**Scissor-lift order-picking robot for cartons**

**Who needs it**
- Small warehouses and web shops with ordinary shelving, where people now fetch cartons by hand and ladder.
- They repair their own equipment with a lathe, a mill and hand tools.

**What it must do**
- Drive to a shelf, raise a platform, fetch one carton and bring it down.
- Carton: up to 20 kg, up to 600 x 400 mm with the long side to the aisle, at least 150 mm high.
- Cartons stand flat on the shelf, side by side without gaps, up to 80 mm behind its edge.
- Shelf levels: 0.85 to 1.9 m above the floor.
- Full lift stroke within 20 s; forward travel at 1.2 m/s.
- 7 hours' work on one charge.

**Limits**
- Ready to travel: at most 1.2 m long, 0.75 m wide and 1.0 m high, everything included.
- At most 220 kg without a carton, for the goods hoist.

**Where it works**
- Indoors, on dry, level concrete with steps up to 5 mm.
- Cardboard dust everywhere; no oil may reach the cartons.

**Safety and service**
- People walk in the same aisles: ISO 3691-4 applies.
- It must not tip while it handles a carton at the top shelf.
- The platform must stay up when power fails. One person must then be able to lower it and push the robot away.
- The lift drive must be safe to work on with the platform raised.

**Business**
- 50 robots a year.
- Cost to make, bought parts included: at most 25,000 euros.

# The design

**What the shelf asks of the robot**

Dragging 20 kg at a friction of 0.5 takes 20 × 9.81 × 0.5 = 98 N. At the top shelf that force acts about 2 m above the floor, so it governs the base. The other hard case is the folded lift, where a scissor has its worst leverage.

**How many stages**

I use 600 mm arms, which fit over an 800 mm base. Three stages would need 56° to reach 1.9 m, and the feet would stand only 338 mm apart. Five would fold to 830 mm, just 20 mm under the lowest shelf, with more arms and play. Four stages run from 8° to 45°: the deck's top goes from 746 to 2,109 mm.

With carton, deck and the arms' share, the effective load is about 57 kg. Folded, the push is 4 × 555 N / tan 8° = 15.8 kN; at 45° it is 2.2 kN.

The two lower stages are S355 steel, the upper two 6061 aluminium. Upper arms of steel would add about 20 kg and raise the push to 20 kN. All arms are 25 mm thick and 30 deep, swelling to 44 round the middle pin. At a lower outer arm's foot, half the push gives 7.9 kN × sin 8° = 1.1 kN across the arm. Where the swelling ends, 220 mm away, that is 242 N m on 3,750 mm³: 65 MPa, plus about 10 direct. My fuller estimate is about 100 MPa, still to be tested.

**Pushing 16 kN without oil**

A 40 mm hydraulic cylinder would do it at 126 bar, but brings a pump, hoses and oil close to the cartons. I choose a 32 x 5 ball screw in the lower frame, driven by a 48 V, 400 W servo through 25:1. At 3,000 rpm the nut moves 10 mm/s, so 170 mm takes 17 s.

The current limit is 23 kN. That needs 20 N m at the screw with 90% efficiency, against 21 for the coupling, 44 for the gearbox and about 29 from motor and gears. Paired angular contact bearings in a C45 thrust beam take the pull; the tail bearing floats. A C45 crossbar on two profile rails carries the nut's force to the arms.

A spring brake holds the lift without power. With the brake released by the key, a spanner on the screw's 16 mm hexagon winds it with 14 N m at most. A spindle lock holds the screw at any height, and a prop fits behind the nut at the top.

**Twenty-eight equal pivots**

One pivot pin serves arms, crossbar and deck. It is 42CrMo4, with a 20 mm journal running in PTFE-fabric bushes that need no oil. Its shoulder clamps on a hardened washer, because directly on aluminium 21 kN would crush the narrow seat. I estimate the worst bush edge at 95 MPa of its 140, to be tested.

**A base that follows the floor, then stands still**

Sprung drive wheels would let the raised deck sway. Instead each drive wheel shares a milled aluminium rocker with a tail caster; two more casters, screwed to the chassis, carry the shelf end. The rocker swings 2° each way, or 10 mm between wheel and caster.

Free rockers have a price: the tail tipping line moves in to their pins, 105 mm behind the axle. At the lift's full height the cups work 2.18 m above the floor, or 2.06 above those pins. The pieces add up to 196 kg, but here I reckon with 175, because a lighter robot tips sooner. With about 156 of those resting on pins and front casters, taken as centred over the axle, 1,530 × 0.105 / 2.06 = 78 N would tip it. A rod clamp above each rocker therefore locks it before a pick. The line is then at the casters, at worst 260 mm out: 1,717 × 0.26 / 2.18 = 205 N. The slide is limited to 120 N, because 150 would leave the braked wheels so light that they'd need a floor friction of about 0.55.

Each wheel has the same 400 W servo, with 20:1, giving 23.8 N m rated. Together they push 529 N. With a carton aboard the front casters carry about 600 N, and a 5 mm step takes 600 × 18.7 / 32.5 = 345 N. At 150 rpm the 180 mm wheels run at 1.4 m/s.

**Taking a carton by its face**

Forks need a gap underneath and side clamps need gaps between cartons; there are neither. Four 50 mm suction cups draw the carton across, while shelf and deck carry it. At 0.6 bar the lips hold 4 × 1,735 mm² × 0.06 N/mm² = 416 N. Counted only over the bellows' narrowest fold, 25 mm, it is 118 N, so the grip needs a test. Each cup has a valve with a dust screen that shuts if it finds no carton. The cups' top edge is 120 mm above the deck.

A 12 x 10 ball screw under the deck moves the head 655 mm, to 109 mm past the bumper. Its 100 W servo can give about 180 N. The deck's nose has a 5° ramp, 4 mm high at its edge.

**Seeing people**

Two laser scanners in opposite corners look through the gap between shell and top plate, 277 mm above the floor. A person lying down can be below that, so a safety depth camera watches the floor ahead. Lift and slide move only while a 1.4 m field is clear, cut back only to a recognised rack's face.

**Making fifty a year**

Moulding tools for an 824 mm shell would weigh on fifty sets, so the price aim decides for vacuum-formed ABS. One tub gives both halves, and the skirt halves are alike too. The chassis is mostly laser-cut S235, located by tabs and welded. Lower arms are laser-cut from ground plate and bored; upper arms are routed. The lift frame's beams and the rockers are milled; pins, spacers and motor bells are turned. Servos, gearboxes, screws, rails, bearings, casters and safety devices are bought.

**Cables on a moving stack**

One 9 mm hybrid cable climbs one far arm in each stage, tied to two saddles on it, with a bow where it passes to the next. A loose loop follows the head. Skirt leads end in plugs on the chassis walls, so a skirt comes off without cutting anything.

**Building and servicing it**

The drive units are built on their rockers and pinned to the chassis. The battery slides in from the nose and the electronics from the tail, and they leave the same way. The lower frame is assembled on the bench, set on two dowels and held by eight M10 screws. The scissor is stacked from below, pin by pin; deck and head come last.

**Check against the brief**

- Payload 20 kg: to be tested; the lift needs 15.8 of 23 kN and the slide 98 of 120 N, which leaves 22 for cartons wedged between their neighbours. If a carton has to climb the deck's 5° ramp with half its weight, it needs 98 × 0.5 + 98 × 0.615 = 109 N, and only about 11 are left. What the neighbours take must be measured before release; if it's more, the slide's limit must rise, and the wheels' grip with it.
- Carton size: met. The deck takes 531 mm of depth, and the cups need 120 mm of height. A 600 mm carton overhangs the 460 mm deck by 70 on each side.
- Cartons without gaps, 80 mm back: to be tested. The reach of 109 leaves 29 for parking and for pressing the cups on, and neighbouring cartons add friction.
- Shelves from 0.85 to 1.9 m: met, 0.75 to 2.11 m. Loaded, the deck sags by an estimated 20 mm folded, up to 60 just above that and 9 at the top; a laser sensor reads its true height.
- Stroke in 20 s: met, 17 s.
- Travel at 1.2 m/s: met forwards, 1.4 m/s. Backwards I allow only 0.1, because deck and motor overhang the tail bumper.
- 7 hours: 1,200 Wh at a mean 150 W gives 8; to be tested.
- Size: met, about 1.02 m of 1.2 long with the cable loop, 0.68 of 0.75 wide over the stop buttons and 0.89 of 1.0 high.
- Mass: met, about 196 of 220 kg by adding up the pieces, to be confirmed on the scales.
- 5 mm steps: to be tested. Swing and push suffice by calculation; the wheels' grip is open, and must be shown to give those 345 N on dusty concrete.
- Dust and oil: screened cup valves, wipers on the lift screw and dry bushes; to be tested. The slide screw, beside the deck's slot, has no wipers in the model yet and needs them.
- Tipping: 120 N against about 205, less some 15 N for a carton on the deck's nose; to be tested. The braked wheels must also hold the robot in place. At 150 N they would carry only about 150 / 0.55 = 273 N; pulling 30 N less gives them back at least 30 × 2.18 / 0.32 = 204, so they need a floor friction of about 120 / 477 = 0.25. What dusty concrete gives is still to be measured: if it's less, the slide's limit must come down further, and under 109 N a full carton could stick at the ramp, under 98 it would stay on the shelf.
- ISO 3691-4: not shown yet. The performance levels of the safety functions have to be worked out, and detection and stopping distances tested.
- Power failure and service: brake, hand drive, key release for the wheels, lock and prop are there; to be tested.
- Repair with lathe, mill and hand tools: not shown. Pins and spacers suit them, but shell and skirts need spares, and buyers must be asked whether their mills can take side beams 681 mm long and bore arms with pins 600 mm apart.
- Cost: not costed; quotes for fifty sets must settle whether it keeps to 25,000 euros. The formed shell, paired halves, shared servo and common pivot pin serve it.

design.py (build123d, millimetres) builds the pieces and their assembly, and ends with product, the parts list, where each made piece names the folder of its shop programs. Its other words: bodies: what moves as one, the first standing still; joins: how the copies of a body hold; joints: a tree, each at 0 in the pose drawn; stops: copies that meet at the end of a range; loops: pins that close a linkage; couples: gears, screws, belts and cables; followers: pushed along until they touch; rolls: how it runs on the floor; cables: drawn only; order: each copy with the way it comes from, and how far; show: about six seconds of the product at work; along: threaded on before the wire is fixed; carries: the load of its use; yearly: how many are made in a year; spec: the ratings, loads, sizes and flows of such a product; drives: what moves each axis; tools: tool points with their payload. Part 1 of 4:

FILE: design.py
"""Scissor-lift carton picker: a two-wheel base, a four-stage scissor and a deck with a suction slide.

x runs along the base, with the shelf at -x; the near side is -y.
"""
import math
from functools import cache

from build123d import *


# ---------------------------------------------------------------- standards
PITCH = {3: 0.5, 4: 0.7, 5: 0.8, 6: 1, 8: 1.25, 10: 1.5, 12: 1.75}  # ISO 261 coarse
TAP_DRILL = {3: 2.5, 4: 3.3, 5: 4.2, 6: 5, 8: 6.8, 10: 8.5, 12: 10.2}
CLEARANCE = {3: 3.4, 4: 4.5, 5: 5.5, 6: 6.6, 8: 9, 10: 11}  # ISO 273 medium
CAP_HEAD = {3: 5.5, 4: 7, 5: 8.5, 6: 10, 8: 13, 10: 16}  # ISO 4762
BUTTON_HEAD = {3: 5.7, 4: 7.6, 5: 9.5}  # ISO 7380
COUNTERBORE = {5: 10, 6: 11, 8: 15, 10: 18}  # DIN 974
COUNTERSINK = 2.24  # ISO 10642, times the thread
HEX_KEY = {3: 2.5, 4: 3, 5: 4, 6: 5, 8: 6, 10: 8}
G18_D, G18_PITCH, G18_DRILL = 9.73, 0.907, 8.8  # ISO 228 G1/8
KEY_W, KEY_TOP, KEYWAY_TOP = 5, 9, 9.3  # DIN 6885 key on a 14 shaft, from the axis
BEARINGS = {"608": (8, 12.5, 22, 7), "6004": (20, 27, 42, 12), "6005": (25, 32, 47, 12), "7205": (25, 34, 52, 15)}
PANEL_HOLE = 22.5  # IEC 60947-5-1 buttons
GLAND_HOLE, CLINCH_HOLE = 16.2, 6.4  # EN 62444 gland M16; self-clinching nut M5
LEAD_IN = 0.5
EDGE_BREAK, PLATE_CHAMFER = 0.3, 0.5  # on cut edges that a hand meets; round the rims of top plate and floor
PILOT_PLAY = 0.04
JOURNAL_FIT, BUSH_PRESS, DOWEL_PRESS = 0.01, 0.04, 0.03  # k6 journals; bushes and dowels in their seats

# ---------------------------------------------------------------- covers
SKIRT_L, SKIRT_W, SKIRT_R, SKIRT_T = 800, 620, 95, 2
SKIRT_Z0, SKIRT_Z1 = 22, 205
SEAM = 1  # between the halves, at nose and tail
SKIRT_SCREW_Z = (80, 190)
SHELL_L, SHELL_W, SHELL_R, SHELL_T = 824, 644, 107, 2.8
SHELL_Z0, SHELL_EDGE_Z, SHELL_Z1 = 64, 165, 267
SHELL_DRAFT, SHOULDER, SHOULDER_R = 2, 22, 14
TONGUE = ((-98, SHELL_EDGE_Z), (-18, SHELL_Z0), (164, SHELL_Z0), (200, 145), (232, SHELL_EDGE_Z))
OPENING_L, OPENING_W, OPENING_R = 724, 544, 24  # in the shell's top
SHELL_SLOT = (9, 6)
STOP_X, STOP_Z, STOP_COLLAR_D, STOP_NOTCH_R = 278, 173, 60, 32
BUMPER_Z, BUMPER_H, BUMPER_T = 24, 34, 18  # the edges along the sides, and the tail's bumper
NOSE_BUMPER_H, NOSE_BUMPER_T, RIDGE_H, RIDGE_T = 50, 45, 10, 4  # it gives 30 before the top plate touches
BUMPER_SCREW_Y, BUMPER_BACK = (70, 200), 3
LIGHT_Z, LIGHT_H, LIGHT_T, LIGHT_X, LIGHT_END_Y, LIGHT_START_DEG = 153, 11, 9, -184, 160, 10
LED_D, LED_PITCH, LED_PROUD, RIBBON_H, RIBBON_T = 7, 37, 1, 9, 3
LONG_LIGHT, SHORT_LIGHT = (-1, 9), (1, 5)  # the end of the near skirt, and the number of lenses
LEAD_HOLE, LIGHT_LEAD_X, LIGHT_LEAD_Y, EDGE_LEAD_X, BUMPER_LEAD_Y, BUMPER_LEAD_HOLE = 8, -195, 185, 190, 165, 16
PANEL_Y, PANEL_Z, PANEL_CUTOUT, PANEL_CORNER, PANEL_SCREWS = 110, 105, (64, 28), 3, 84  # nose and tail fittings
TOP_L, TOP_W, TOP_R, TOP_T, TOP_Z = 830, 624, 100, 8, 300
TOP_SCREW_X = (-155, 206)
TOP_PORTS = ((-213, 72), (-250, 120), (15, 110), (300, 110))  # cable ways
TOP_PORT_D = 26
SCANNER_HOLE = 54  # a scanner's cap lies flush in it
BREAKER, BREAKER_AT = (60, 40, 55), (-210, 251)  # its handle stands behind the far beam
PROP, PROP_WALL, PROP_AT = (170, 60, 30), 4, (60, 255)  # stowed behind the far beam
WRENCH, WRENCH_HEAD, WRENCH_R, WRENCH_REACH, WRENCH_PLAY = (60, 50, 5), 17, 10, 32, 0.3  # the spindle lock, stowed in the prop
GAUGE, GAUGE_AT, GAUGE_EARS = (40, 24, 40), (-50, 100), 36  # the sensor for the deck's height

# ---------------------------------------------------------------- chassis
PLATE, FLOOR_Z, FLOOR_GAP = 5, 25, 1
FLOOR_TOP = FLOOR_Z + PLATE
BAY_X, BAY_Y = 212, 145  # the casters swing beyond these
WHEEL_BAY_X, WHEEL_BAY_Y = 105, 204
WALL_Y, WALL_X, WALL_TAIL_Z = 191, 325, 125
END_BEAM_Z = 240  # with the end posts unscrewed, the battery slides out under the nose's end beam, and the electronics under the tail's
TAB_X, TAB_L, TAB_H, TAB_PLAY = (-150, 150), 40, 4, 0.2
WINDOW_W, WINDOW_Z0, WINDOW_Z1 = 84, 48, 150
PORT_X, PORT_Z, PORT_D = 170, 200, 30
OUTLET_Z, OUTLET_X, OUTLET_CUTOUT, OUTLET_SCREWS = 225, range(-60, 61, 20), (142, 24), 156  # where a skirt's leads plug in
OUTLET_T, OUTLET_DEEP, LEAD_PLUG = 5, 17, (15, 32)
BAR_L, BAR_W, BAR_T = 600, 50, 12
BAR_Z = TOP_Z - TOP_T - BAR_T
SHELF_L, SHELF_W, SHELF_T = 110, 84, 10
STRAP_T, STRAP_R = 3, 4
POST_W, POST_T, POST_R, POST_FOOT, POST_KNEE_Z, POST_REACH, POST_SCREW = 30, 5, 5, 70, 245, 40, 28
POST_X, POST_Y, POST_FOOT_SCREWS = 150, 20, (49, 62)  # the foot reaches past the head, so that a driver comes from above
SCANNER_X, SCANNER_Y, SCANNER_SCREWS = -333, 240, 44  # outboard of wall and end beam, so that each sees along one whole side and one end
SCANNER_BODY, SCANNER_NECK, SCANNER_H = (60, 48), (52, 58), 87  # its beam, 64 above its base, sweeps the gap between shell and top plate
SCANNER_Z = TOP_Z - SCANNER_H
BRACKET_X, BRACKET_W, BRACKET_DROP, BRACKET_REACH = -323, 70, 45, 84
BRACKET_SCREW_X, BRACKET_SCREW_Z = (-312, -296), 181

# ---------------------------------------------------------------- running gear
WHEEL_D, WHEEL_W, TRACK, WHEEL_WEB, WHEEL_DISH_D, WHEEL_PILOT, WHEEL_PCD = 180, 50, 520, 8, 130, 30, 56
AXLE_Z, WHEEL_RATIO = WHEEL_D / 2, 20
ROCKER_Y, ROCKER_T, ROCKER_HUB_R, ROCKER_RECESS = 220, 20, 52, (64, 9)
ROCKER_PIVOT_X, ROCKER_PIVOT_Z, ROCKER_TOP, ROCKER_SWING = 105, 120, 144, 2
ROCKER_STOP_X, ROCKER_STOP_D, ROCKER_STOP_HOLE = ROCKER_PIVOT_X + 70, 18, 23
BOSS_HOLE, BOSS_D, BOSS_COLLAR_D, BOSS_L = 30, 29.9, 36, 45
LOCK_X, LOCK_Z, LOCK_CASE, LOCK_FLANGE, LOCK_SCREWS = 235, 215, (40, 110, 46), (70, 5), (56, 80)
RAM_D, RAM_COLLAR, RAM_RANGE = 16, (24, 10), (-5, 5)  # it rides on the rocker, and is clamped wherever the floor has set that
CASTER_X, CASTER_H, CASTER_D, CASTER_W, CASTER_TRAIL = 290, 100, 75, 30, 30
CASTER_PLATE, CASTER_HOLES = (105, 80, 3), (80, 60)  # EN 12532 top plate
PAD_SCREWS = 50
HOUSING_FLANGE, HOUSING_D, HOUSING_L, HOUSING_SPIGOT, HOUSING_PCD = (100, 10), 62, 33, 3, 84
HOUSING_SEAT_Z, HOUSING_LIP_D, HOUSING_ANGLES = (6, 30), 41, (0, 90, 180, 270)
HOUSING_GROOVE, AXLE_GROOVE = (49.5, 1.85), (23.9, 1.3)  # DIN 472 47, DIN 471 25
AXLE_START, AXLE_COLLAR_D, AXLE_FLANGE_D, AXLE_FLANGE_Z, AXLE_PILOT_L, AXLE_RELIEF = -8, 31, 76, (35, 45), 5, (20, 30)
SERVO_400 = dict(frame=60, length=122, pilot=50, pcd=70, screw=5, shaft=14, shaft_l=30, flange=8, rotor=34)
SERVO_100 = dict(frame=40, length=96, pilot=30, pcd=46, screw=4, shaft=8, shaft_l=25, flange=6, rotor=20)
GEARBOX_D, GEARBOX_L, GEARBOX_PILOT, GEARBOX_PCD, GEARBOX_SHAFT, GEARBOX_SHAFT_L = 60, 80, 40, 52, 14, 35
PLUG_H, PLUG_FROM_END = 12, (40, 14)

# ---------------------------------------------------------------- electrics in the base
BATTERY, BATTERY_X, BATTERY_FOOT, BATTERY_SCREW_Y = (160, 280, 195), -215, (24, 4), 115
BATTERY_POLES, POLE = ((90, 170), (-30, 140), (-90, 180)), (20, 8)  # plus, minus and charger, on the face toward the nose
BOARD_X0, BOARD_X1, BOARD_W, BOARD_T, BOARD_LIFT = 45, 315, 280, 5, 10  # the electronics plate
BOARD_Z = FLOOR_TOP + BOARD_LIFT + BOARD_T
BOARD_POSTS = [(x, y) for x in (146, 300) for y in (-128, 128)]
DIN_H, DIN_SCREW_IN = 7.5, 25  # EN 60715, 35 x 7.5
DIN_RAILS = ((92, 0, 270), (268, 64, 112))  # x, y, length
DIN_UNITS = {"Contactor-1": (0, -112, 45, 80), "Contactor-2": (0, -66, 45, 80), "Terminal block": (0, -17, 50, 45), "Converter": (0, 29, 40, 100),
             "Safety controller": (0, 91, 82, 100), "Network switch": (1, 26, 36, 90), "Brake release": (1, 57, 24, 90),
             "Brake chopper": (1, 95, 50, 80)}  # rail, y, width, height
DRIVE_X, DRIVE_L, DRIVE_H, DRIVE_EARS = 232, 130, 110, 144
WHEEL_DRIVE_Y, WHEEL_DRIVE_W, LIFT_DRIVE_Y, LIFT_DRIVE_W = -88, 50, -28, 36
COMPUTER, COMPUTER_X, COMPUTER_EARS = (74, 170, 56), -90, 186
COAX_JACKS, COAX_JACK = [(-22, y) for y in (-72, 72)], (6.35, 9)  # RP-SMA, on the computer's lid
ANTENNA, ANTENNA_STUD, ANTENNA_Y, ANTENNA_Z = (28, 20), (10, 14), 90, 254  # one on each end beam, behind the plastic shell and under the scanners' beams
NODE, NODE_CORNER, NODE_HOLES, NODE_LIFT, NODE_AT = (80, 66, 1.6), 2, (70, 56), 6, (178, 62)
NODE_PLUGS = {"in": (-22, 2), "on": (-20, -24), "sense 1": (6, -24), "sense 2": (21, -24),
              "out 1": (-21, 24), "out 2": (-7, 24), "out 3": (7, 24), "out 4": (21, 24)}

# ---------------------------------------------------------------- scissor
STAGES, ARM_L, ARM_ANGLE = 4, 600, 16.5
ANGLE_RANGE = (8, 45)
PIVOT_X, PIVOT_Z, OUTER_Y = -300, 378, 204.5
STEEL_STAGES = 2  # the stages above them carry less than half as much, and are aluminium
ARM_H, EYE_W, EYE_D, EYE_BLEND = 30, 25, 38, 20  # arms, side beams and rollers are all one eye wide
SWELL_H, SWELL_TOP, SWELL_FOOT, SWELL_R = 44, 15, 80, 60  # round the middle pin, where the arm is bent most
PIN_D, PIN_PLAY, PIN_HEAD, PIN_SOCKET = 20, 0.03, (30, 8), (10, 6, 10.1, 8)
SEAT_D, SEAT_PLAY, PIN_SEAT, PIN_THREAD, PIN_REACH = 16, 0.02, 24, 12, 44  # beyond the journal's shoulder
PIN_RELIEF, PIN_UNDERCUT, PIN_WASHER, PIN_LEAD_IN = (9.4, 3.5), (0.6, 1), (13, 24, 2.5), 0.3
SHOULDER_WASHER, WASHER_SEAT = (16.1, 29, 2.75), (29.4, 2.5)  # a hardened bearing washer under each pin's shoulder, and its spot face
WASHER_PROUD = SHOULDER_WASHER[2] - WASHER_SEAT[1]
BUSH_D, BUSH_FLANGE_D, BUSH_FLANGE, BUSH_L, ROCKER_BUSH_L, END_PLAY = 23, 30, 1.5, 11.5, 10, 0.2  # ISO 3547 flanged bush
SPACER_D, SPACER_INSET, SPACER_SPIGOT = 25, 42, 4
CLIP_X, CLIP_REACH, CLIP_SCREW, LIFT_CABLE_D = 150, 18, 10, 9
INNER_FACE = OUTER_Y - EYE_W / 2 - BUSH_FLANGE - END_PLAY - WASHER_PROUD
INNER_Y, INNER_BACK = INNER_FACE - EYE_W / 2, INNER_FACE - EYE_W
HEAD_FACE = OUTER_Y + EYE_W / 2 + BUSH_FLANGE + END_PLAY


def span(angle):
    return ARM_L * math.cos(math.radians(angle))


def rise(angle):
    return ARM_L * math.sin(math.radians(angle))


SPAN, RISE = span(ARM_ANGLE), rise(ARM_ANGLE)
SLIDING_X, UPPER_Z = PIVOT_X + SPAN, PIVOT_Z + STAGES * RISE

# ---------------------------------------------------------------- lower frame and lift drive
BEAM_X1, BEAM_H, LUG_R, LUG_FOOT_X, HUMP_Z, HUMP_SLOPE, FRAME_R = 356, 45, 25, -255, 385, 25, 12
BEAM_IN = OUTER_Y - EYE_W / 2
FRAME_BOLT_X = (-230, -80, 146, 266)
DOWEL_X, DOWEL_D, DOWEL_L, DOWEL_HOLE = -10, 8, 36, 8.5  # they guide the frame down, and the screws hold it
TIE_X, TIE_Z, TIE_SIZE = -297, 332, 30
THRUST_X, THRUST_T, THRUST_HALF_H, THRUST_CROWN, THRUST_END_Z, THRUST_NOTCH = 40, 40, 46, 55, 335, 5
THRUST_SCREW_Z, THRUST_SEAT, THRUST_LIP_D = (348, 372), 32, 44
TAIL_X, TAIL_T, TAIL_SCREW_Z, TAIL_ARCH_Z, TAIL_TOP_Z, TAIL_CROWN = 338, 15, (312, 334), 326, 408, 90
TAIL_SEAT, TAIL_LIP_D = 13, 36  # the bearing floats in it
PEG_D, PEG_L, THRUST_PEG, TAIL_PEG_Z = 5, 20, (12, 360), 323  # dowels that put both of the screw's bearings in line with the rails
CROSSBAR_T, CROSSBAR_END_H, CROSSBAR_CROWN, CROSSBAR_LOW, CROSSBAR_HIGH, CROSSBAR_LEG = 40, 40, 45, 40, 46, 12
RAIL_X, RAIL_L, RAIL_Z, RAIL_SIZE, RAIL_PITCH = 86, 240, 320, 15, 60  # profile rail size 15
BLOCK, BLOCK_H, BLOCK_HOLES = (61, 34), 28, 26
GROOVE_DEEP, GROOVE_PLAY, GROOVE_R, SHIM_T = 1, 0.3, 6, 1  # each rail bears on its groove's lower flank, and shims close the width
LIFT_SCREW_D, LIFT_LEAD, LIFT_RATIO, LIFT_THREAD_L = 32, 5, 25, 16
LIFT_NUT = dict(body=50, body_l=40, flange=80, flats=62, flange_t=12, pcd=65, screw=8, angles=(-45, 0, 45, 135, 180, 225))  # DIN 69051-5
HAND_HEX = (16, 22)  # on the screw's tail end, for a spanner and the spindle lock
LOCKNUT = (38, 9)  # KMK 5
BUFFER_D, BUFFER_Y, BUFFER_H = 20, 70, {"low": 21, "high": 23}  # folded, the lowest inner arms and the deck rest on the low ones
LIMIT_Y, LIMIT_Z, LIMIT_D, LIMIT_L, LIMIT_RELIEF = 110, 366, 12, 60, (16, 25)
LIMIT_RANGE, LIMIT_OVERRUN, LIMIT_FOLDED = 4, 1, 0.5  # one switch stops an overrun at the top; the other only reports the last of the way down
RING_D, RING_L, RING_SPIGOT = 64, 6, 2
BELL_L, BELL_D, BELL_BORE, BELL_FLOOR, BELL_FLANGE, BELL_PCD, BELL_ANGLES = 78, 74, 62, 10, (106, 10), 92, (-25, 25, 155, 205)
COUPLING, COUPLING_X, COUPLING_SCREWS, KEY_HOLE = (40, 50), -26, (12, 38), 10
GEARBOX_X = THRUST_X - BELL_L

# ---------------------------------------------------------------- deck and slide; z from the deck's underside
DECK_X0, DECK_X1, DECK_W, DECK_T, DECK_R, DECK_LIFT = -430, 450, 460, 8, 10, 26
RAMP_L, RAMP_DEG, DECK_EDGE_R = 45, 5, 4  # the nose leads a carton up, and the tail's edge spares the cable
DECK_Z = UPPER_Z + DECK_LIFT
ROLLER_D, ROLLER_FLANGE, ROLLER_PLAY = 36, (42, 6), 0.2
TRACK_X0, TRACK_X1, TRACK_T, TRACK_H, TRACK_OVERRUN, TRACK_SCREW_IN = 80, 338, 12, 54, 3, 11
DECK_LUG_L, DECK_LUG_SCREWS = 56, 36
DECK_LUG_H = 69  # its buffer lands on the top inner arm's lower eye, so that the folded stack can't sag shut
SLIDE_Y, SLIDE_Z, SLIDE_TRAVEL, SLIDE_SCREW_D, SLIDE_LEAD = 28, -47, 655, 12, 10  # the cups reach about 110 past the bumper
SLIDE_NUT = dict(body=24, body_l=30, flange=40, flats=30, flange_t=10, pcd=32, screw=4, angles=(-30, 30, 150, 210))
GUIDE_X1, GUIDE_L, GUIDE_SIZE, GUIDE_PITCH = 302, 715, (15, 10), 40  # miniature rail size 15
SHOE, SHOE_H, SHOE_HOLES, SHOE_X = (59, 32), 16, 25, 272
CARRIAGE_L, CARRIAGE_T, CARRIAGE_WEB, CARRIAGE_Z0, CARRIAGE_SCREW_X = 58, 12, 15, -68, (SHOE_X - 6, SHOE_X + 6)
BLADE_PEG_X, BLADE_PEG_L, BLADE_PEG_DEEP = (SHOE_X - 23, SHOE_X + 23), 24, 8  # they stand out for pliers
PEG_SLOT = (PEG_D + 1, PEG_D + 0.06)  # the rear dowel places the blade, and the front one, in this slot, only keeps it level
CARRIAGE_X0, WEB_X = SHOE_X - CARRIAGE_L / 2, SHOE_X - CARRIAGE_WEB / 2
BLADE_T, BLADE_HEEL_X, BLADE_TOP, BLADE_NOTCH, SLOT_W, SLOT_OVERRUN = 10, 300, 104, (45, 18), 14, 5
FIXED_X, FIXED_T, FIXED_Y0, FIXED_SEAT, FIXED_LIP_D = 303, 20, -16, 16, 18
END_X, END_T, END_SEAT = -426, 12, 8  # the shoe meets this block or the fixed one 1.5 past its range
HANGER_HALF_W, HANGER_H, HANGER_SCREWS = 25, 72, 30
SLIDE_BELL_D, SLIDE_BELL_L, SLIDE_COUPLING, SLIDE_COUPLING_X, SHAFT_FLAT = 56, 43, (20, 25), 330, 0.5
SLIDE_MOTOR_X = FIXED_X + FIXED_T + SLIDE_BELL_L
HOME_Y, HOME_Z, HOME_GAP, SENSOR_D, SENSOR_L = -3, -16, 3, 8, 45
SLIDE_DRIVE, SLIDE_DRIVE_AT, SLIDE_DRIVE_EARS = (80, 56, 22), (388, 125), 68
DECK_CLIP_X, LOOP_CLIP = (-180, 20, 220), (358, -35)

# ---------------------------------------------------------------- head; z from the deck's top
HEAD_X0, HEAD_X1, HEAD_W, HEAD_Z0, HEAD_Z1 = 160, 285, 144, 14, 118
MANIFOLD_T, CHANNEL_X, CHANNEL_D, CHANNEL_PLUG = 20, 172, 6.8, 8
CUP_D, CUP_L, CUP_Y, CUP_Z = 50, 45, 42, (41, 95)
CUP_VALVE_L = 14
PORT_Y = {"hose": 22, "sensor": -54}
BLADE_SCREW_Z, PRESENCE_Z = (30, 82), 66
COVER_T, COVER_R, COVER_SCREW_Z, COVER_BACK_SCREW_Z, COVER_PORT_D = 2, 2, (30, 70), 74, 14
GLAND_AT, GLAND_L = (-46, 54), 25
LAMP_X, LAMP_Z = 210, 56
CAMERA, CAMERA_X, CAMERA_SCREWS, CAMERA_PORT = (25, 90, 22), 200, 45, (240, -34)
PUMP, PUMP_AT, PUMP_EARS = (60, 60, 44), (220, 38), (70, 34)
VALVE, VALVE_X, VALVE_EARS = (28, 28, 20), 236, 38
HEAD_NODE_AT = (240, 60)
LOOP = [(338, -95, -80, -0.35, -1), (328, -85, -190, 0.2, -1), (455, -70, -325, 1, 0), (572, -55, -185, 0, 1), (524, -46, -55, -0.6, 1),
        (440, -46, 34, -1, 0.58)]  # the cable's loop: x, y, z, and its way in x and z

X, Y, Z = Vector(1, 0, 0), Vector(0, 1, 0), Vector(0, 0, 1)
SIDES = (-1, 1)
UP = (Align.CENTER, Align.CENTER, Align.MIN)
DOWN = (Align.CENTER, Align.CENTER, Align.MAX)


# ================================================================ features
def at(x=0, y=0, z=0, up=Z, along=None):
    """A place whose own z points along up."""
    return Location(Plane((x, y, z), x_dir=along or (Y if abs(up.X) > 0.9 else X), z_dir=up))


def up(z):
    return Location((0, 0, z))


def grid(length, width):
    return [(a * length / 2, b * width / 2) for a in SIDES for b in SIDES]


def bolt_circle(pcd, angles=(45, 135, 225, 315)):
    return [(pcd / 2 * math.cos(math.radians(a)), pcd / 2 * math.sin(math.radians(a))) for a in angles]


def rod(d, z0, z1, x=0, y=0, mode=Mode.ADD):
    with Locations((x, y, z0)):
        Cylinder(d / 2, z1 - z0, align=UP, mode=mode)


def slab(length, width, z0, z1, x=0, y=0, mode=Mode.ADD):
    with Locations((x, y, z0)):
        Box(length, width, z1 - z0, align=UP, mode=mode)


def hole(places, d, deep, lead=0):
    """Holes that run down from each place, with a chamfer at the mouth."""
    with Locations(*places):
        Cylinder(d / 2, deep, align=DOWN, mode=Mode.SUBTRACT)
        if lead:
            Cone(d / 2, d / 2 + lead, lead, align=DOWN, mode=Mode.SUBTRACT)


def tapped(places, d, deep):
    """Blind threads: the core is drilled three pitches deeper."""
    hole(places, d, deep)
    hole(places, TAP_DRILL[d], deep + 3 * PITCH[d])


def countersunk(places, d, deep, sunk=0):
    hole(places, CLEARANCE[d], deep, lead=(COUNTERSINK * d - CLEARANCE[d]) / 2 + sunk)


def counterbored(places, d, deep):
    hole(places, CLEARANCE[d], deep)
    hole(places, COUNTERBORE[d], d + 1)


def pin_seat(places, deep):
    """The spot face for a shoulder washer, which is kept free of paint, and the bored seat that takes a pivot pin."""
    wide, sunk = WASHER_SEAT
    hole(places, wide, sunk, PIN_LEAD_IN)
    hole([place * up(-sunk) for place in places], SEAT_D, deep - sunk, PIN_LEAD_IN)


def outline(points, plane=Plane.XY):
    """A polygon whose corners are (u, v) or (u, v, radius)."""
    with BuildSketch(plane) as shape:
        with BuildLine():
            Polyline([p[:2] for p in points], close=True)
        make_face()
        for u, v, *radius in points:
            if radius:
                fillet(shape.vertices().sort_by_distance((u, v, 0))[0], radius[0])
    return shape.sketch


def both_sides(half):
    """The corners of one half, followed by their mirror images."""
    return [*half, *((-u, *rest) for u, *rest in reversed(half))]


def folded(line, thickness, radius, plane=Plane.XZ):
    """The edge view of a strip that is bent along the middle line."""
    with BuildSketch(plane) as shape:
        with BuildLine():
            path = FilletPolyline(line, radius=radius + thickness / 2)
            offset(amount=thickness / 2, side=Side.BOTH)
        make_face()
        for end, way in ((path @ 0, -(path % 0)), (path @ 1, path % 1)):
            with Locations(Location(end, math.degrees(math.atan2(way.Y, way.X)))):
                Rectangle(thickness, 2 * thickness, align=(Align.MIN, Align.CENTER), mode=Mode.SUBTRACT)
    return shape.sketch


def section(points):
    """Half the section of a turned piece, as (diameter, z)."""
    return outline([(d / 2, z) for d, z in points], Plane.XZ)


def turned(points):
    with BuildPart() as piece:
        revolve(section(points), Axis.Z)
    return piece.part


# ================================================================ chassis
SKIRT_IN_X, SKIRT_IN_Y = SKIRT_L / 2 - SKIRT_T, SKIRT_W / 2 - SKIRT_T
POSTS = [(-POST_X, -SKIRT_IN_Y, Y), (POST_X, -SKIRT_IN_Y, Y), (-SKIRT_IN_X, -POST_Y, X), (SKIRT_IN_X, -POST_Y, -X)]  # of the near half
POST_SCREWS = [(h * (x + way.X * r), h * (y + way.Y * r)) for h in (1, -1) for x, y, way in POSTS for r in POST_FOOT_SCREWS]
CASTER_SCREWS = grid(*CASTER_HOLES)
BATTERY_SCREWS = [(BATTERY_X - (BATTERY[0] + BATTERY_FOOT[0]) / 2, s * BATTERY_SCREW_Y) for s in SIDES]
COMPUTER_SCREWS = [(COMPUTER_X, s * COMPUTER_EARS / 2) for s in SIDES]
SHELF_TOP = CASTER_H + SHELF_T
WALL_IN, WALL_OUT = WALL_Y - PLATE / 2, WALL_Y + PLATE / 2


def make_chassis_floor():
    x, y = SKIRT_IN_X - FLOOR_GAP, SKIRT_IN_Y - FLOOR_GAP
    quarter = [(WHEEL_BAY_X, WHEEL_BAY_Y, 8), (WHEEL_BAY_X, y, 5), (BAY_X, y, 5), (BAY_X, BAY_Y, 20), (x, BAY_Y, 5)]
    with BuildPart() as floor:
        extrude(outline(both_sides(quarter + [(u, -v, r) for u, v, r in reversed(quarter)])), PLATE, dir=Z)
        chamfer(floor.edges().filter_by(Plane.XY), PLATE_CHAMFER)
        with BuildSketch():
            with Locations([(tab, s * WALL_Y) for tab in TAB_X for s in SIDES]):
                Rectangle(TAB_L + 2 * TAB_PLAY, PLATE + 2 * TAB_PLAY)
        extrude(amount=PLATE, mode=Mode.SUBTRACT)
        hole([at(*p, PLATE) for p in BATTERY_SCREWS], 6, PLATE)
        hole([at(*p, PLATE) for p in BOARD_POSTS + POST_SCREWS], 5, PLATE)
        hole([at(*p, PLATE) for p in COMPUTER_SCREWS], 4, PLATE)
    return floor.part


def make_chassis_wall():
    tabs = [p for x in TAB_X for p in ((x - TAB_L / 2, FLOOR_TOP), (x - TAB_L / 2, FLOOR_TOP - TAB_H),
                                       (x + TAB_L / 2, FLOOR_TOP - TAB_H), (x + TAB_L / 2, FLOOR_TOP))]
    face = lambda x, z: at(x, PLATE / 2, z, Y)
    with BuildPart() as wall:
        extrude(outline([(-BAY_X, FLOOR_TOP), *tabs, (BAY_X, FLOOR_TOP), (BAY_X, WALL_TAIL_Z, 10), (WALL_X, WALL_TAIL_Z),
                         (WALL_X, BAR_Z), (-WALL_X, BAR_Z), (-WALL_X, SHELF_TOP), (-BAY_X, SHELF_TOP, 10)], Plane.XZ), PLATE / 2, both=True)
        with BuildSketch(Plane.XZ):
            with Locations((0, (WINDOW_Z0 + WINDOW_Z1) / 2)):
                RectangleRounded(WINDOW_W, WINDOW_Z1 - WINDOW_Z0, 10)  # the wheel motor passes through
            with Locations((0, OUTLET_Z)):
                RectangleRounded(*OUTLET_CUTOUT, PANEL_CORNER)
        extrude(amount=PLATE, both=True, mode=Mode.SUBTRACT)
        hole([face(s * PORT_X, PORT_Z) for s in SIDES], PORT_D, PLATE)
        hole([face(ROCKER_PIVOT_X, ROCKER_PIVOT_Z)], BOSS_HOLE, PLATE)
        hole([face(ROCKER_STOP_X, ROCKER_PIVOT_Z)], ROCKER_STOP_D + TAB_PLAY, PLATE)
        hole([face(s * x, BRACKET_SCREW_Z) for s in SIDES for x in BRACKET_SCREW_X], 5, PLATE)
        hole([face(LOCK_X + x, LOCK_Z + z) for x, z in grid(*LOCK_SCREWS)], 5, PLATE)
        hole([face(s * OUTLET_SCREWS / 2, OUTLET_Z) for s in SIDES], 4, PLATE)
    return wall.part


def make_end_beam():
    neck = OUTER_Y - BAR_W / 2 - 1
    with BuildPart() as beam:
        extrude(outline(both_sides([(WALL_IN, END_BEAM_Z), (WALL_IN, BAR_Z), (neck, BAR_Z), (neck, BAR_Z + BAR_T, 3)]), Plane.YZ), PLATE / 2, both=True)
        hole([at(PLATE / 2, -ANTENNA_Y, ANTENNA_Z, X)], CLEARANCE[ANTENNA_STUD[0]], PLATE)  # the lead's plug passes too
    return beam.part


def make_caster_shelf():
    with BuildPart() as shelf:
        with BuildSketch():
            RectangleRounded(SHELF_L, SHELF_W, 8)
        extrude(amount=SHELF_T)
        hole([at(*p, SHELF_T) for p in CASTER_SCREWS], 8, SHELF_T)
    return shelf.part


def make_top_bar():
    with BuildPart() as bar:
        slab(BAR_L, BAR_W, 0, BAR_T)
        hole([at(x, 0, BAR_T) for x in FRAME_BOLT_X], 10, BAR_T)
        hole([at(x, 0, BAR_T) for x in TOP_SCREW_X], 6, BAR_T)
        hole([at(DOWEL_X, 0, BAR_T)], DOWEL_D - DOWEL_PRESS, BAR_T, LEAD_IN)
    return bar.part


ROCKER_IN, ROCKER_OUT = ROCKER_Y - ROCKER_T / 2, ROCKER_Y + ROCKER_T / 2
ROCKER_STOP_L = ROCKER_OUT - WALL_IN


def make_rocker_stop():
    with BuildPart() as pin:
        rod(ROCKER_STOP_D, 0, ROCKER_STOP_L)
    return pin.part


BOSS_FACE = ROCKER_IN - BUSH_FLANGE - END_PLAY - WASHER_PROUD


def boss_outside():
    collar, c = WALL_OUT - BOSS_FACE, LEAD_IN
    return [(BOSS_D - 2 * c, -BOSS_L), (BOSS_D, c - BOSS_L), (BOSS_D, collar), (BOSS_COLLAR_D - 2 * c, collar), (BOSS_COLLAR_D, collar + c),
            (BOSS_COLLAR_D, -c), (BOSS_COLLAR_D - 2 * c, 0)]


def make_rocker_boss():
    """Its collar stops on the wall, and it is welded on both sides."""
    with BuildPart() as boss:
        revolve(section([(0, -BOSS_L), *boss_outside(), (0, 0)]), Axis.Z)
        hole([at()], PIN_THREAD, BOSS_L)
        pin_seat([at()], PIN_SEAT + 1)
        with Locations(at(z=-PIN_SEAT - 1)):  # the drill's point
            Cone(PIN_THREAD / 2, SEAT_D / 2, 1.1, align=DOWN, mode=Mode.SUBTRACT)
    return boss.part


POST_TOP = SHELL_Z1 - SHELL_T
POST_LINE = [(POST_FOOT, FLOOR_TOP + POST_T / 2), (POST_T / 2, FLOOR_TOP + POST_T / 2), (POST_T / 2, POST_KNEE_Z),
             (POST_TOP - POST_KNEE_Z, POST_TOP - POST_T / 2), (POST_REACH, POST_TOP - POST_T / 2)]


def make_cover_post():
    """Carries the skirt on its back and the shell on its head; x points into the base."""
    with BuildPart() as post:
        extrude(folded(POST_LINE, POST_T, POST_R), POST_W / 2, both=True)
        hole([at(0, 0, z, -X) for z in SKIRT_SCREW_Z], 5, POST_T)
        hole([at(POST_SCREW, 0, POST_TOP)], 5, POST_T)
        hole([at(x, 0, FLOOR_TOP + POST_T) for x in POST_FOOT_SCREWS], CLEARANCE[5], POST_T)
    return post.part


BRACKET_LINE = [(STRAP_T / 2, -BRACKET_DROP), (STRAP_T / 2, -STRAP_T / 2), (BRACKET_REACH, -STRAP_T / 2)]


def make_scanner_bracket():
    """x points away from the wall; z = 0 is the face that the scanner stands on."""
    with BuildPart() as bracket:
        extrude(folded(BRACKET_LINE, STRAP_T, STRAP_R), BRACKET_W / 2, both=True)
        hole([at(0, x - BRACKET_X, BRACKET_SCREW_Z - SCANNER_Z, -X) for x in BRACKET_SCREW_X], CLEARANCE[5], STRAP_T)
        hole([at(SCANNER_Y - WALL_OUT + s * SCANNER_SCREWS / 2, SCANNER_X - BRACKET_X) for s in SIDES], CLEARANCE[4], STRAP_T)
    return bracket.part


DRIVE_SCREWS = [(DRIVE_X + s * DRIVE_EARS / 2, y) for y in (WHEEL_DRIVE_Y, LIFT_DRIVE_Y) for s in SIDES]
DIN_SCREWS = [(x, y + s * (length / 2 - DIN_SCREW_IN)) for x, y, length in DIN_RAILS for s in SIDES]
NODE_SCREWS = grid(*NODE_HOLES)


def make_electronics_plate():
    with BuildPart() as plate:
        with BuildSketch():
            with Locations(((BOARD_X0 + BOARD_X1) / 2, 0)):
                RectangleRounded(BOARD_X1 - BOARD_X0, BOARD_W, 8)
        extrude(amount=-BOARD_T)
        hole([at(*p) for p in BOARD_POSTS], CLEARANCE[5], BOARD_T)
        hole([at(*p) for p in DRIVE_SCREWS + DIN_SCREWS], 4, BOARD_T)
        hole([at(*NODE_AT, along=Y) * at(*p) for p in NODE_SCREWS], 3, BOARD_T)
    return plate.part


def make_node_board():
    with BuildPart() as board:
        with BuildSketch():
            RectangleRounded(*NODE[:2], NODE_CORNER)
            with Locations(NODE_SCREWS):
                Circle(1.6, mode=Mode.SUBTRACT)
        extrude(amount=NODE[2])
    return board.part


# ================================================================ covers
SKIRT_LINE = [(s * (SKIRT_L - SKIRT_T) / 2, y) for s, y in
              ((-1, -SEAM / 2), (-1, (SKIRT_T - SKIRT_W) / 2), (1, (SKIRT_T - SKIRT_W) / 2), (1, -SEAM / 2))]


def on_side(x, z):
    return at(x, -SKIRT_W / 2, z, -Y)


def on_end(end, y, z):
    return at(end * SKIRT_L / 2, y, z, X * end)


SKIRT_SCREWS = [at(*(Vector(x, y, z) - way * SKIRT_T), -way) for x, y, way in POSTS for z in SKIRT_SCREW_Z]
SHELL_SCREWS = [at(*(Vector(x, y, SHELL_Z1) + way * POST_SCREW), along=way.cross(Z)) for x, y, way in POSTS]
PANEL_FIXINGS = [on_end(1, s * PANEL_SCREWS / 2 - PANEL_Y, PANEL_Z) for s in SIDES]
BUMPER_MID = BUMPER_Z + BUMPER_H / 2
BUMPER_FIXINGS = [on_end(end, -y, BUMPER_MID) for end in SIDES for y in BUMPER_SCREW_Y]


def make_skirt():
    """The near half; the far one is the same piece, turned round."""
    with BuildPart() as skirt:
        extrude(folded(SKIRT_LINE, SKIRT_T, SKIRT_R - SKIRT_T, Plane.XY.offset(SKIRT_Z0)), SKIRT_Z1 - SKIRT_Z0, dir=Z)
        chamfer(skirt.edges().filter_by(Plane.XY), EDGE_BREAK)  # brushed on the flat, before rolling
        hole(SKIRT_SCREWS, CLEARANCE[5], SKIRT_T)
        hole([on_side(STOP_X, STOP_Z), on_end(-1, -PANEL_Y, PANEL_Z)], PANEL_HOLE, SKIRT_T)
        hole([on_side(EDGE_LEAD_X, BUMPER_MID), on_side(LIGHT_LEAD_X, LIGHT_Z + LIGHT_H / 2), on_end(1, -LIGHT_LEAD_Y, LIGHT_Z + LIGHT_H / 2)], LEAD_HOLE, SKIRT_T)
        hole([on_end(1, -BUMPER_LEAD_Y, BUMPER_MID)], BUMPER_LEAD_HOLE, SKIRT_T)
        hole(BUMPER_FIXINGS, CLINCH_HOLE, SKIRT_T)
        hole(PANEL_FIXINGS, CLEARANCE[4], SKIRT_T)
        with BuildSketch(on_end(1, -PANEL_Y, PANEL_Z)):  # charging contacts in the tail, depth camera in the nose
            RectangleRounded(*PANEL_CUTOUT, PANEL_CORNER)
        extrude(amount=-SKIRT_T, mode=Mode.SUBTRACT)
    return skirt.part


@cache
def tub(wall=0, bottom=SHELL_Z0):
    """The skin of both shell halves, or the room a wall inside it."""
    inset = wall + (bottom - SHELL_Z0) * math.tan(math.radians(SHELL_DRAFT))
    with BuildPart() as skin:
        with BuildSketch(Plane.XY.offset(bottom)):
            RectangleRounded(SHELL_L - 2 * inset, SHELL_W - 2 * inset, SHELL_R - inset)
        extrude(amount=SHELL_Z1 - wall - bottom, taper=SHELL_DRAFT)
        chamfer(skin.edges().group_by(Axis.Z)[-1], SHOULDER - wall * (2 - math.sqrt(2)))
        level = skin.edges().filter_by(lambda e: abs(e.start_point().Z - e.end_point().Z) < 0.001)
        fillet([e for ring in level.group_by(Axis.Z)[1:] for e in ring], SHOULDER_R - wall)
    return skin.part


def shell_opening():
    """The opening in the shell's top"""
    return outline(both_sides([(OPENING_L / 2, OPENING_W / 2), (OPENING_L / 2, -OPENING_W / 2, OPENING_R)]))


def shell_side_view():
    """What the trim leaves of the shell, seen from the side: the tongue over the wheel and the notch for the stop button."""
    x, (front, toe, heel, knee, rear) = SHELL_L, TONGUE
    with BuildSketch(Plane.XZ) as view:
        add(outline([(-x, SHELL_EDGE_Z), (*front, 25), (*toe, 12), (*heel, 12), (*knee, 30), (*rear, 25),
                     (x, SHELL_EDGE_Z), (x, TOP_Z), (-x, TOP_Z)]))
        with Locations((STOP_X, STOP_Z - STOP_NOTCH_R)):
            SlotCenterToCenter(2 * STOP_NOTCH_R, 2 * STOP_NOTCH_R, rotation=90, mode=Mode.SUBTRACT)
    return view.sketch


def make_shell():
    """The near half; the far one is the same piece, turned round."""
    with BuildPart() as shell:
        add(tub(0, SHELL_Z0 - 1))
        add(tub(SHELL_T, SHELL_Z0 - 2), mode=Mode.SUBTRACT)
        split(bisect_by=Plane.XZ.offset(SEAM / 2), keep=Keep.TOP)
        extrude(shell_side_view(), SHELL_W, both=True, mode=Mode.INTERSECT)
        extrude(shell_opening(), TOP_Z, dir=Z, mode=Mode.SUBTRACT)
        with BuildSketch(*SHELL_SCREWS):
            SlotOverall(*SHELL_SLOT)
        extrude(amount=-2 * SHELL_T, mode=Mode.SUBTRACT)
    return shell.part


GAUGE_SCREWS = [(GAUGE_AT[0], GAUGE_AT[1] + s * GAUGE_EARS / 2) for s in SIDES]


def make_top_plate():
    with BuildPart() as plate:
        with BuildSketch():
            RectangleRounded(TOP_L, TOP_W, TOP_R)
        extrude(amount=-TOP_T)
        chamfer(plate.edges().filter_by(Plane.XY), PLATE_CHAMFER)
        hole([at(x, s * OUTER_Y) for x in FRAME_BOLT_X for s in SIDES], CLEARANCE[10], TOP_T)
        hole([at(DOWEL_X, s * OUTER_Y) for s in SIDES], DOWEL_HOLE, TOP_T)
        countersunk([at(x, s * OUTER_Y) for x in TOP_SCREW_X for s in SIDES], 6, TOP_T)
        hole([at(*p) for p in TOP_PORTS], TOP_PORT_D, TOP_T)
        hole([at(s * SCANNER_X, -s * SCANNER_Y) for s in SIDES], SCANNER_HOLE, TOP_T, PLATE_CHAMFER)
        hole([at(*BREAKER_AT)], PANEL_HOLE, TOP_T)
        hole([at(*PROP_AT)], 6, TOP_T)
        hole([at(*p) for p in GAUGE_SCREWS], 4, TOP_T)
    return plate.part


def make_service_prop():
    """Laid over the lift screw between nut and tail beam, it holds the raised stack while the drive is off"""
    length, width, high = PROP
    with BuildPart() as prop:
        slab(length, width, 0, high)
        slab(length, width - 2 * PROP_WALL, PROP_WALL, high, mode=Mode.SUBTRACT)
        hole([at(z=PROP_WALL)], CLEARANCE[6], PROP_WALL)
    return prop.part


def make_spindle_lock():
    """Slipped over the lift screw's hexagon and screwed to the tail beam with the prop's screw, it holds the stack at any height.
    The slot spans a sixth of a turn, so it fits wherever the screw has stopped"""
    length, width, thick = WRENCH
    with BuildPart() as lock:
        with BuildSketch():
            with Locations((length / 2 - WRENCH_HEAD, 0)):
                RectangleRounded(length, width, WRENCH_R)
            RegularPolygon((HAND_HEX[0] + WRENCH_PLAY) / 2, 6, major_radius=False, mode=Mode.SUBTRACT)
            with BuildLine(mode=Mode.PRIVATE):
                sixth = CenterArc((0, 0), WRENCH_REACH, -30, 60)
            SlotArc(sixth, CLEARANCE[6], mode=Mode.SUBTRACT)
        extrude(amount=thick)
    return lock.part


# ================================================================ running gear
def make_rocker():
    """The rocker of the far side: y = 0 is its middle, and +y its outer face."""
    outer = lambda x, z: at(x, ROCKER_T / 2, z, Y)
    end = CASTER_X + PAD_SCREWS / 2 + 20
    with BuildPart() as rocker:
        extrude(outline([(-ROCKER_HUB_R, AXLE_Z - ROCKER_HUB_R, 45), (ROCKER_HUB_R - 15, AXLE_Z - ROCKER_HUB_R, 45),
                         (ROCKER_PIVOT_X - 25, AXLE_Z, 40), (BAY_X - 5, AXLE_Z + 8, 20), (BAY_X + 12, SHELF_TOP, 20), (end, SHELF_TOP),
                         (end, SHELF_TOP + 26, 8), (LOCK_X + 25, ROCKER_TOP, 100), (-ROCKER_HUB_R, ROCKER_TOP, 45)], Plane.XZ), ROCKER_T / 2, both=True)
        hole([outer(0, AXLE_Z)], *ROCKER_RECESS, LEAD_IN)
        hole([outer(0, AXLE_Z)], GEARBOX_PILOT, ROCKER_T)
        hole([outer(x, AXLE_Z + z) for x, z in bolt_circle(GEARBOX_PCD)], CLEARANCE[5], ROCKER_T)
        hole([outer(x, AXLE_Z + z) for x, z in bolt_circle(HOUSING_PCD, HOUSING_ANGLES)], CLEARANCE[6], ROCKER_T)
        hole([outer(ROCKER_PIVOT_X, ROCKER_PIVOT_Z)], BUSH_D, ROCKER_T, LEAD_IN)
        hole([at(ROCKER_PIVOT_X, -ROCKER_T / 2, ROCKER_PIVOT_Z, -Y)], BUSH_D, 1, LEAD_IN)
        hole([at(0, -ROCKER_T / 2, AXLE_Z, -Y)], GEARBOX_PILOT, 1, LEAD_IN)
        hole([outer(ROCKER_STOP_X, ROCKER_PIVOT_Z)], ROCKER_STOP_HOLE, ROCKER_T)
        tapped([at(CASTER_X + s * PAD_SCREWS / 2, 0, SHELF_TOP, -Z) for s in SIDES], 8, 17)
    return rocker.part


def make_near_rocker():
    with BuildPart() as rocker:
        add(mirror(make_rocker(), Plane.XZ, mode=Mode.PRIVATE))
    return rocker.part


def make_caster_pad():
    with BuildPart() as pad:
        with BuildSketch():
            RectangleRounded(*CASTER_PLATE[:2], 8)
        extrude(amount=SHELF_T)
        hole([at(*p, SHELF_T) for p in CASTER_SCREWS], 8, SHELF_T)
        countersunk([at(s * PAD_SCREWS / 2, 0, 0, -Z) for s in SIDES], 8, SHELF_T)
    return pad.part


def housing_outside():
    spigot, (flange, thick), c = ROCKER_RECESS[0] - PILOT_PLAY, HOUSING_FLANGE, LEAD_IN
    return [(spigot - 2 * c, -HOUSING_SPIGOT), (spigot, c - HOUSING_SPIGOT), (spigot, 0), (flange - 2 * c, 0), (flange, c),
            (flange, thick - c), (flange - 2 * c, thick), (HOUSING_D, thick), (HOUSING_D, HOUSING_L - c), (HOUSING_D - 2 * c, HOUSING_L)]


def housing_inside():
    seat = BEARINGS["6005"][2]
    return [(seat + 2, -HOUSING_SPIGOT), (seat, 1 - HOUSING_SPIGOT), (seat, HOUSING_SEAT_Z[1]), (HOUSING_LIP_D, HOUSING_SEAT_Z[1]), (HOUSING_LIP_D, HOUSING_L)]


def make_bearing_housing():
    with BuildPart() as housing:
        revolve(section(housing_outside() + housing_inside()[::-1]), Axis.Z)
        rod(HOUSING_GROOVE[0], HOUSING_SEAT_Z[0] - HOUSING_GROOVE[1], HOUSING_SEAT_Z[0], mode=Mode.SUBTRACT)
        hole([at(*p, HOUSING_FLANGE[1]) for p in bolt_circle(HOUSING_PCD, HOUSING_ANGLES)], 6, HOUSING_FLANGE[1])
    return housing.part


AXLE_END = AXLE_FLANGE_Z[1] + AXLE_PILOT_L

def axle_outside():
    journal, pilot, (z0, z1), c = BEARINGS["6005"][0] + JOURNAL_FIT, WHEEL_PILOT - PILOT_PLAY, AXLE_FLANGE_Z, LEAD_IN
    return [(journal - 2, AXLE_START), (journal, AXLE_START + 1), (journal, HOUSING_SEAT_Z[1]), (AXLE_COLLAR_D, HOUSING_SEAT_Z[1]),
            (AXLE_COLLAR_D, z0), (AXLE_FLANGE_D - 2 * c, z0), (AXLE_FLANGE_D, z0 + c), (AXLE_FLANGE_D, z1 - c), (AXLE_FLANGE_D - 2 * c, z1),
            (pilot, z1), (pilot, AXLE_END - c), (pilot - 2 * c, AXLE_END)]


def make_stub_axle():
    with BuildPart() as axle:
        revolve(section([(0, AXLE_START), *axle_outside(), (0, AXLE_END)]), Axis.Z)
        with BuildSketch(Plane.XY.offset(HOUSING_SEAT_Z[0])):
            Circle(AXLE_COLLAR_D / 2)
            Circle(AXLE_GROOVE[0] / 2, mode=Mode.SUBTRACT)
        extrude(amount=-AXLE_GROOVE[1], mode=Mode.SUBTRACT)
        hole([at(z=AXLE_START, up=-Z)], GEARBOX_SHAFT, AXLE_END - AXLE_START, LEAD_IN)
        hole([at(z=AXLE_END)], *AXLE_RELIEF)
        slab(KEYWAY_TOP, KEY_W, AXLE_START, AXLE_END, x=KEYWAY_TOP / 2, mode=Mode.SUBTRACT)
        hole([at(*p, AXLE_FLANGE_Z[1]) for p in bolt_circle(WHEEL_PCD)], 8, AXLE_FLANGE_Z[1] - AXLE_FLANGE_Z[0])
    return axle.part


# ================================================================ scissor
ARM_HOLES = (-ARM_L / 2, 0, ARM_L / 2)
SPACER_X = ARM_L / 2 - SPACER_INSET


def arm_outline():
    shank = both_sides([(SWELL_TOP, SWELL_H / 2, SWELL_R), (SWELL_FOOT, ARM_H / 2, SWELL_R), (ARM_L / 2, ARM_H / 2), (ARM_L / 2, -ARM_H / 2),
                        (SWELL_FOOT, -ARM_H / 2, SWELL_R), (SWELL_TOP, -SWELL_H / 2, SWELL_R)])
    with BuildSketch(Plane.XZ) as shape:
        add(outline(shank))
        with Locations([(e * ARM_L / 2, 0) for e in SIDES]):
            Circle(EYE_D / 2)
        fillet([v for v in shape.vertices() if SPACER_X < abs(v.X) < ARM_L / 2 and abs(v.Y) > 1], EYE_BLEND)
    return shape.sketch


def make_inner_arm():
    """Solid, without a weld; +y is its outer face. The three pin seats are bored in one holding."""
    outer, inner = lambda x: at(x, EYE_W / 2, 0, Y), lambda x: at(x, -EYE_W / 2, 0, -Y)
    with BuildPart() as arm:
        extrude(arm_outline(), EYE_W / 2, both=True)
        pin_seat([outer(x) for x in ARM_HOLES], EYE_W)
        counterbored([outer(e * SPACER_X) for e in SIDES], 8, EYE_W)
        hole([inner(e * SPACER_X) for e in SIDES], SEAT_D, SPACER_SPIGOT + 0.5, LEAD_IN)
        tapped([at(e * CLIP_X, 0, ARM_H / 2) for e in SIDES], 4, 9)
    return arm.part


def make_outer_arm():
    outer, inner = lambda x: at(x, EYE_W / 2, 0, Y), lambda x: at(x, -EYE_W / 2, 0, -Y)
    with BuildPart() as arm:
        extrude(arm_outline(), EYE_W / 2, both=True)
        hole([face(x) for face in (outer, inner) for x in ARM_HOLES], BUSH_D, EYE_W, LEAD_IN)
        tapped([outer(e * CLIP_X) for e in SIDES], 4, 9)
    return arm.part


def spacer_outside():
    spigot, end, c = SEAT_D - PILOT_PLAY, INNER_BACK + SPACER_SPIGOT, LEAD_IN
    half = [(SPACER_D, INNER_BACK - c), (SPACER_D - 2 * c, INNER_BACK), (spigot, INNER_BACK), (spigot, end - c), (spigot - 2 * c, end)]
    return [*((d, -z) for d, z in reversed(half)), *half]


def make_arm_spacer():
    """Its shoulders set the width of a pair of inner arms, and its spigots keep their pins in line."""
    end = INNER_BACK + SPACER_SPIGOT
    with BuildPart() as spacer:
        revolve(section([(0, -end), *spacer_outside(), (0, end)]), Axis.Z)
        tapped([at(z=s * end, up=Z * s) for s in SIDES], 8, 22)
    return spacer.part


def pin_journal(eye):
    """The journal's shoulder is drawn against the shoulder washer, and leaves the bushed eye its end play."""
    return eye + 2 * (BUSH_FLANGE + END_PLAY)


def pin_outside(eye):
    d, seat, shoulder, c = PIN_D - PIN_PLAY, SEAT_D - SEAT_PLAY, -pin_journal(eye), LEAD_IN
    (head, high), (neck, wide), (under, run_out) = PIN_HEAD, PIN_RELIEF, PIN_UNDERCUT
    tip, step = shoulder - PIN_REACH, shoulder - PIN_SEAT
    return [(PIN_THREAD - 2, tip), (PIN_THREAD, tip + 1), (PIN_THREAD, step - wide), (neck, step - wide), (neck, step), (seat - 2 * c, step), (seat, step + c),
            (seat, shoulder - run_out), (seat - under, shoulder - run_out), (seat - under, shoulder), (d - 2 * PIN_LEAD_IN, shoulder), (d, shoulder + PIN_LEAD_IN),
            (d, -run_out), (d - under, -run_out), (d - under, 0), (head - 2 * c, 0), (head, c), (head, high - 1), (head - 2, high)]


def make_pivot_pin(eye=EYE_W):
    flats, deep, pilot, pilot_deep = PIN_SOCKET
    with BuildPart() as pin:
        revolve(section([(0, pin_outside(eye)[0][1]), *pin_outside(eye), (0, PIN_HEAD[1])]), Axis.Z)
        hole([at(z=PIN_HEAD[1])], pilot, pilot_deep)
        with BuildSketch(Plane.XY.offset(PIN_HEAD[1])):
            RegularPolygon(flats / 2, 6, major_radius=False)
        extrude(amount=-deep, mode=Mode.SUBTRACT)
    return pin.part


def make_rocker_pin():
    return make_pivot_pin(ROCKER_T)


def roller_outside():
    (flange, wide), c = ROLLER_FLANGE, LEAD_IN
    return [(ROLLER_D - 2, -EYE_W), (ROLLER_D, 1 - EYE_W), (ROLLER_D, -wide), (flange - 2 * c, -wide), (flange, c - wide), (flange, -1), (flange - 2, 0)]


def make_roller():
    with BuildPart() as roller:
        revolve(section([(0, -EYE_W), *roller_outside(), (0, 0)]), Axis.Z)
        hole([at(), at(z=-EYE_W, up=-Z)], BUSH_D, EYE_W, LEAD_IN)
    return roller.part


# ================================================================ lower frame
BEAM_TOP = TOP_Z + BEAM_H
RAIL_SCREW_X = [RAIL_X + RAIL_PITCH * (k + 0.5) for k in range(RAIL_L // RAIL_PITCH)]
THRUST_MID, THRUST_X1, TAIL_MID = THRUST_X + THRUST_T / 2, THRUST_X + THRUST_T, TAIL_X + TAIL_T / 2


PEGS = ((THRUST_MID + THRUST_PEG[0], BEAM_IN + THRUST_NOTCH, THRUST_PEG[1]), (TAIL_MID, BEAM_IN, TAIL_PEG_Z))


def rail_groove():
    """It opens from the thrust beam's notch. The lower flank is the rail's datum, and all the play lies above the rail."""
    low, high, end = RAIL_Z - RAIL_SIZE / 2, RAIL_Z + RAIL_SIZE / 2 + GROOVE_PLAY, RAIL_X + RAIL_L + GROOVE_R + 1
    return outline([(THRUST_MID, low), (end, low, GROOVE_R), (end, high, GROOVE_R), (THRUST_MID, high)], Plane.XZ.offset(EYE_W / 2))


def make_side_beam():
    """The beam of the far side: y = 0 is its middle, and +y its outer face."""
    outer, inner = lambda x, z: at(x, EYE_W / 2, z, Y), lambda x, z: at(x, -EYE_W / 2, z, -Y)
    nose, hump0, hump1 = PIVOT_X - LUG_R, THRUST_X - FRAME_R, THRUST_X1 + FRAME_R
    with BuildPart() as beam:
        extrude(outline([(nose, TOP_Z), (BEAM_X1, TOP_Z), (BEAM_X1, BEAM_TOP), (hump1 + 4, BEAM_TOP, FRAME_R), (hump1, HUMP_Z, 5), (hump0, HUMP_Z, 5),
                         (hump0 - HUMP_SLOPE, BEAM_TOP, FRAME_R), (LUG_FOOT_X, BEAM_TOP, FRAME_R), (PIVOT_X + LUG_R - 6, PIVOT_Z + LUG_R, 20),
                         (nose, PIVOT_Z + LUG_R, 20)], Plane.XZ), EYE_W / 2, both=True)
        slab(THRUST_T + 0.1, 2 * THRUST_NOTCH, TOP_Z, HUMP_Z, x=THRUST_MID, y=-EYE_W / 2, mode=Mode.SUBTRACT)
        extrude(rail_groove(), GROOVE_DEEP, dir=Y, mode=Mode.SUBTRACT)
        hole([outer(x, z) for x, _, z in PEGS], PEG_D, EYE_W)
        hole([outer(PIVOT_X, PIVOT_Z), inner(PIVOT_X, PIVOT_Z)], BUSH_D, EYE_W, LEAD_IN)
        hole([outer(TIE_X, TIE_Z)], CLEARANCE[10], EYE_W)
        counterbored([outer(THRUST_MID, z) for z in THRUST_SCREW_Z], 8, EYE_W)
        counterbored([outer(TAIL_MID, z) for z in TAIL_SCREW_Z], 6, EYE_W)
        counterbored([outer(x, RAIL_Z) for x in RAIL_SCREW_X], 5, EYE_W)
        counterbored([at(x, 0, BEAM_TOP) for x in FRAME_BOLT_X], 10, BEAM_H)
        hole([at(DOWEL_X, 0, TOP_Z, -Z)], DOWEL_HOLE, BEAM_H, LEAD_IN)
    return beam.part


def make_near_side_beam():
    with BuildPart() as beam:
        add(mirror(make_side_beam(), Plane.XZ, mode=Mode.PRIVATE))
    return beam.part


def make_tie_bar():
    with BuildPart() as bar:
        Box(TIE_SIZE, 2 * BEAM_IN, TIE_SIZE)
        tapped([at(0, s * BEAM_IN, 0, Y * s) for s in SIDES], 10, 22)
    return bar.part


def make_thrust_beam():
    """Holds the lift screw's fixed bearings; x = 0 is the face toward the motor."""
    end = BEAM_IN + THRUST_NOTCH
    motor_side, nut_side = lambda y, z: at(0, y, z, -X), lambda y, z: at(THRUST_T, y, z, X)
    with BuildPart() as beam:
        extrude(outline(both_sides([(THRUST_CROWN, PIVOT_Z - THRUST_HALF_H, 40), (end - 30, THRUST_END_Z, 40), (end, THRUST_END_Z), (end, HUMP_Z),
                                    (end - 40, HUMP_Z, 40), (THRUST_CROWN, PIVOT_Z + THRUST_HALF_H, 40)]), Plane.YZ), THRUST_T, dir=X)
        hole([motor_side(0, PIVOT_Z)], BEARINGS["7205"][2], THRUST_SEAT, LEAD_IN)
        hole([motor_side(0, PIVOT_Z)], THRUST_LIP_D, THRUST_T)
        tapped([motor_side(y, PIVOT_Z + z) for y, z in bolt_circle(BELL_PCD, BELL_ANGLES)], 6, 12)
        hole([motor_side(LIMIT_Y, LIMIT_Z)], *LIMIT_RELIEF)
        hole([motor_side(LIMIT_Y, LIMIT_Z)], LIMIT_D, THRUST_T)
        tapped([nut_side(s * BUFFER_Y, PIVOT_Z) for s in SIDES] + [at(BUFFER_D / 2, s * INNER_Y, HUMP_Z) for s in SIDES], 6, 12)
        tapped([at(THRUST_T / 2, s * end, z, Y * s) for s in SIDES for z in THRUST_SCREW_Z], 8, 17)
        hole([at(THRUST_T / 2 + THRUST_PEG[0], s * end, THRUST_PEG[1], Y * s) for s in SIDES], PEG_D - DOWEL_PRESS, PEG_L / 2, LEAD_IN)
    return beam.part
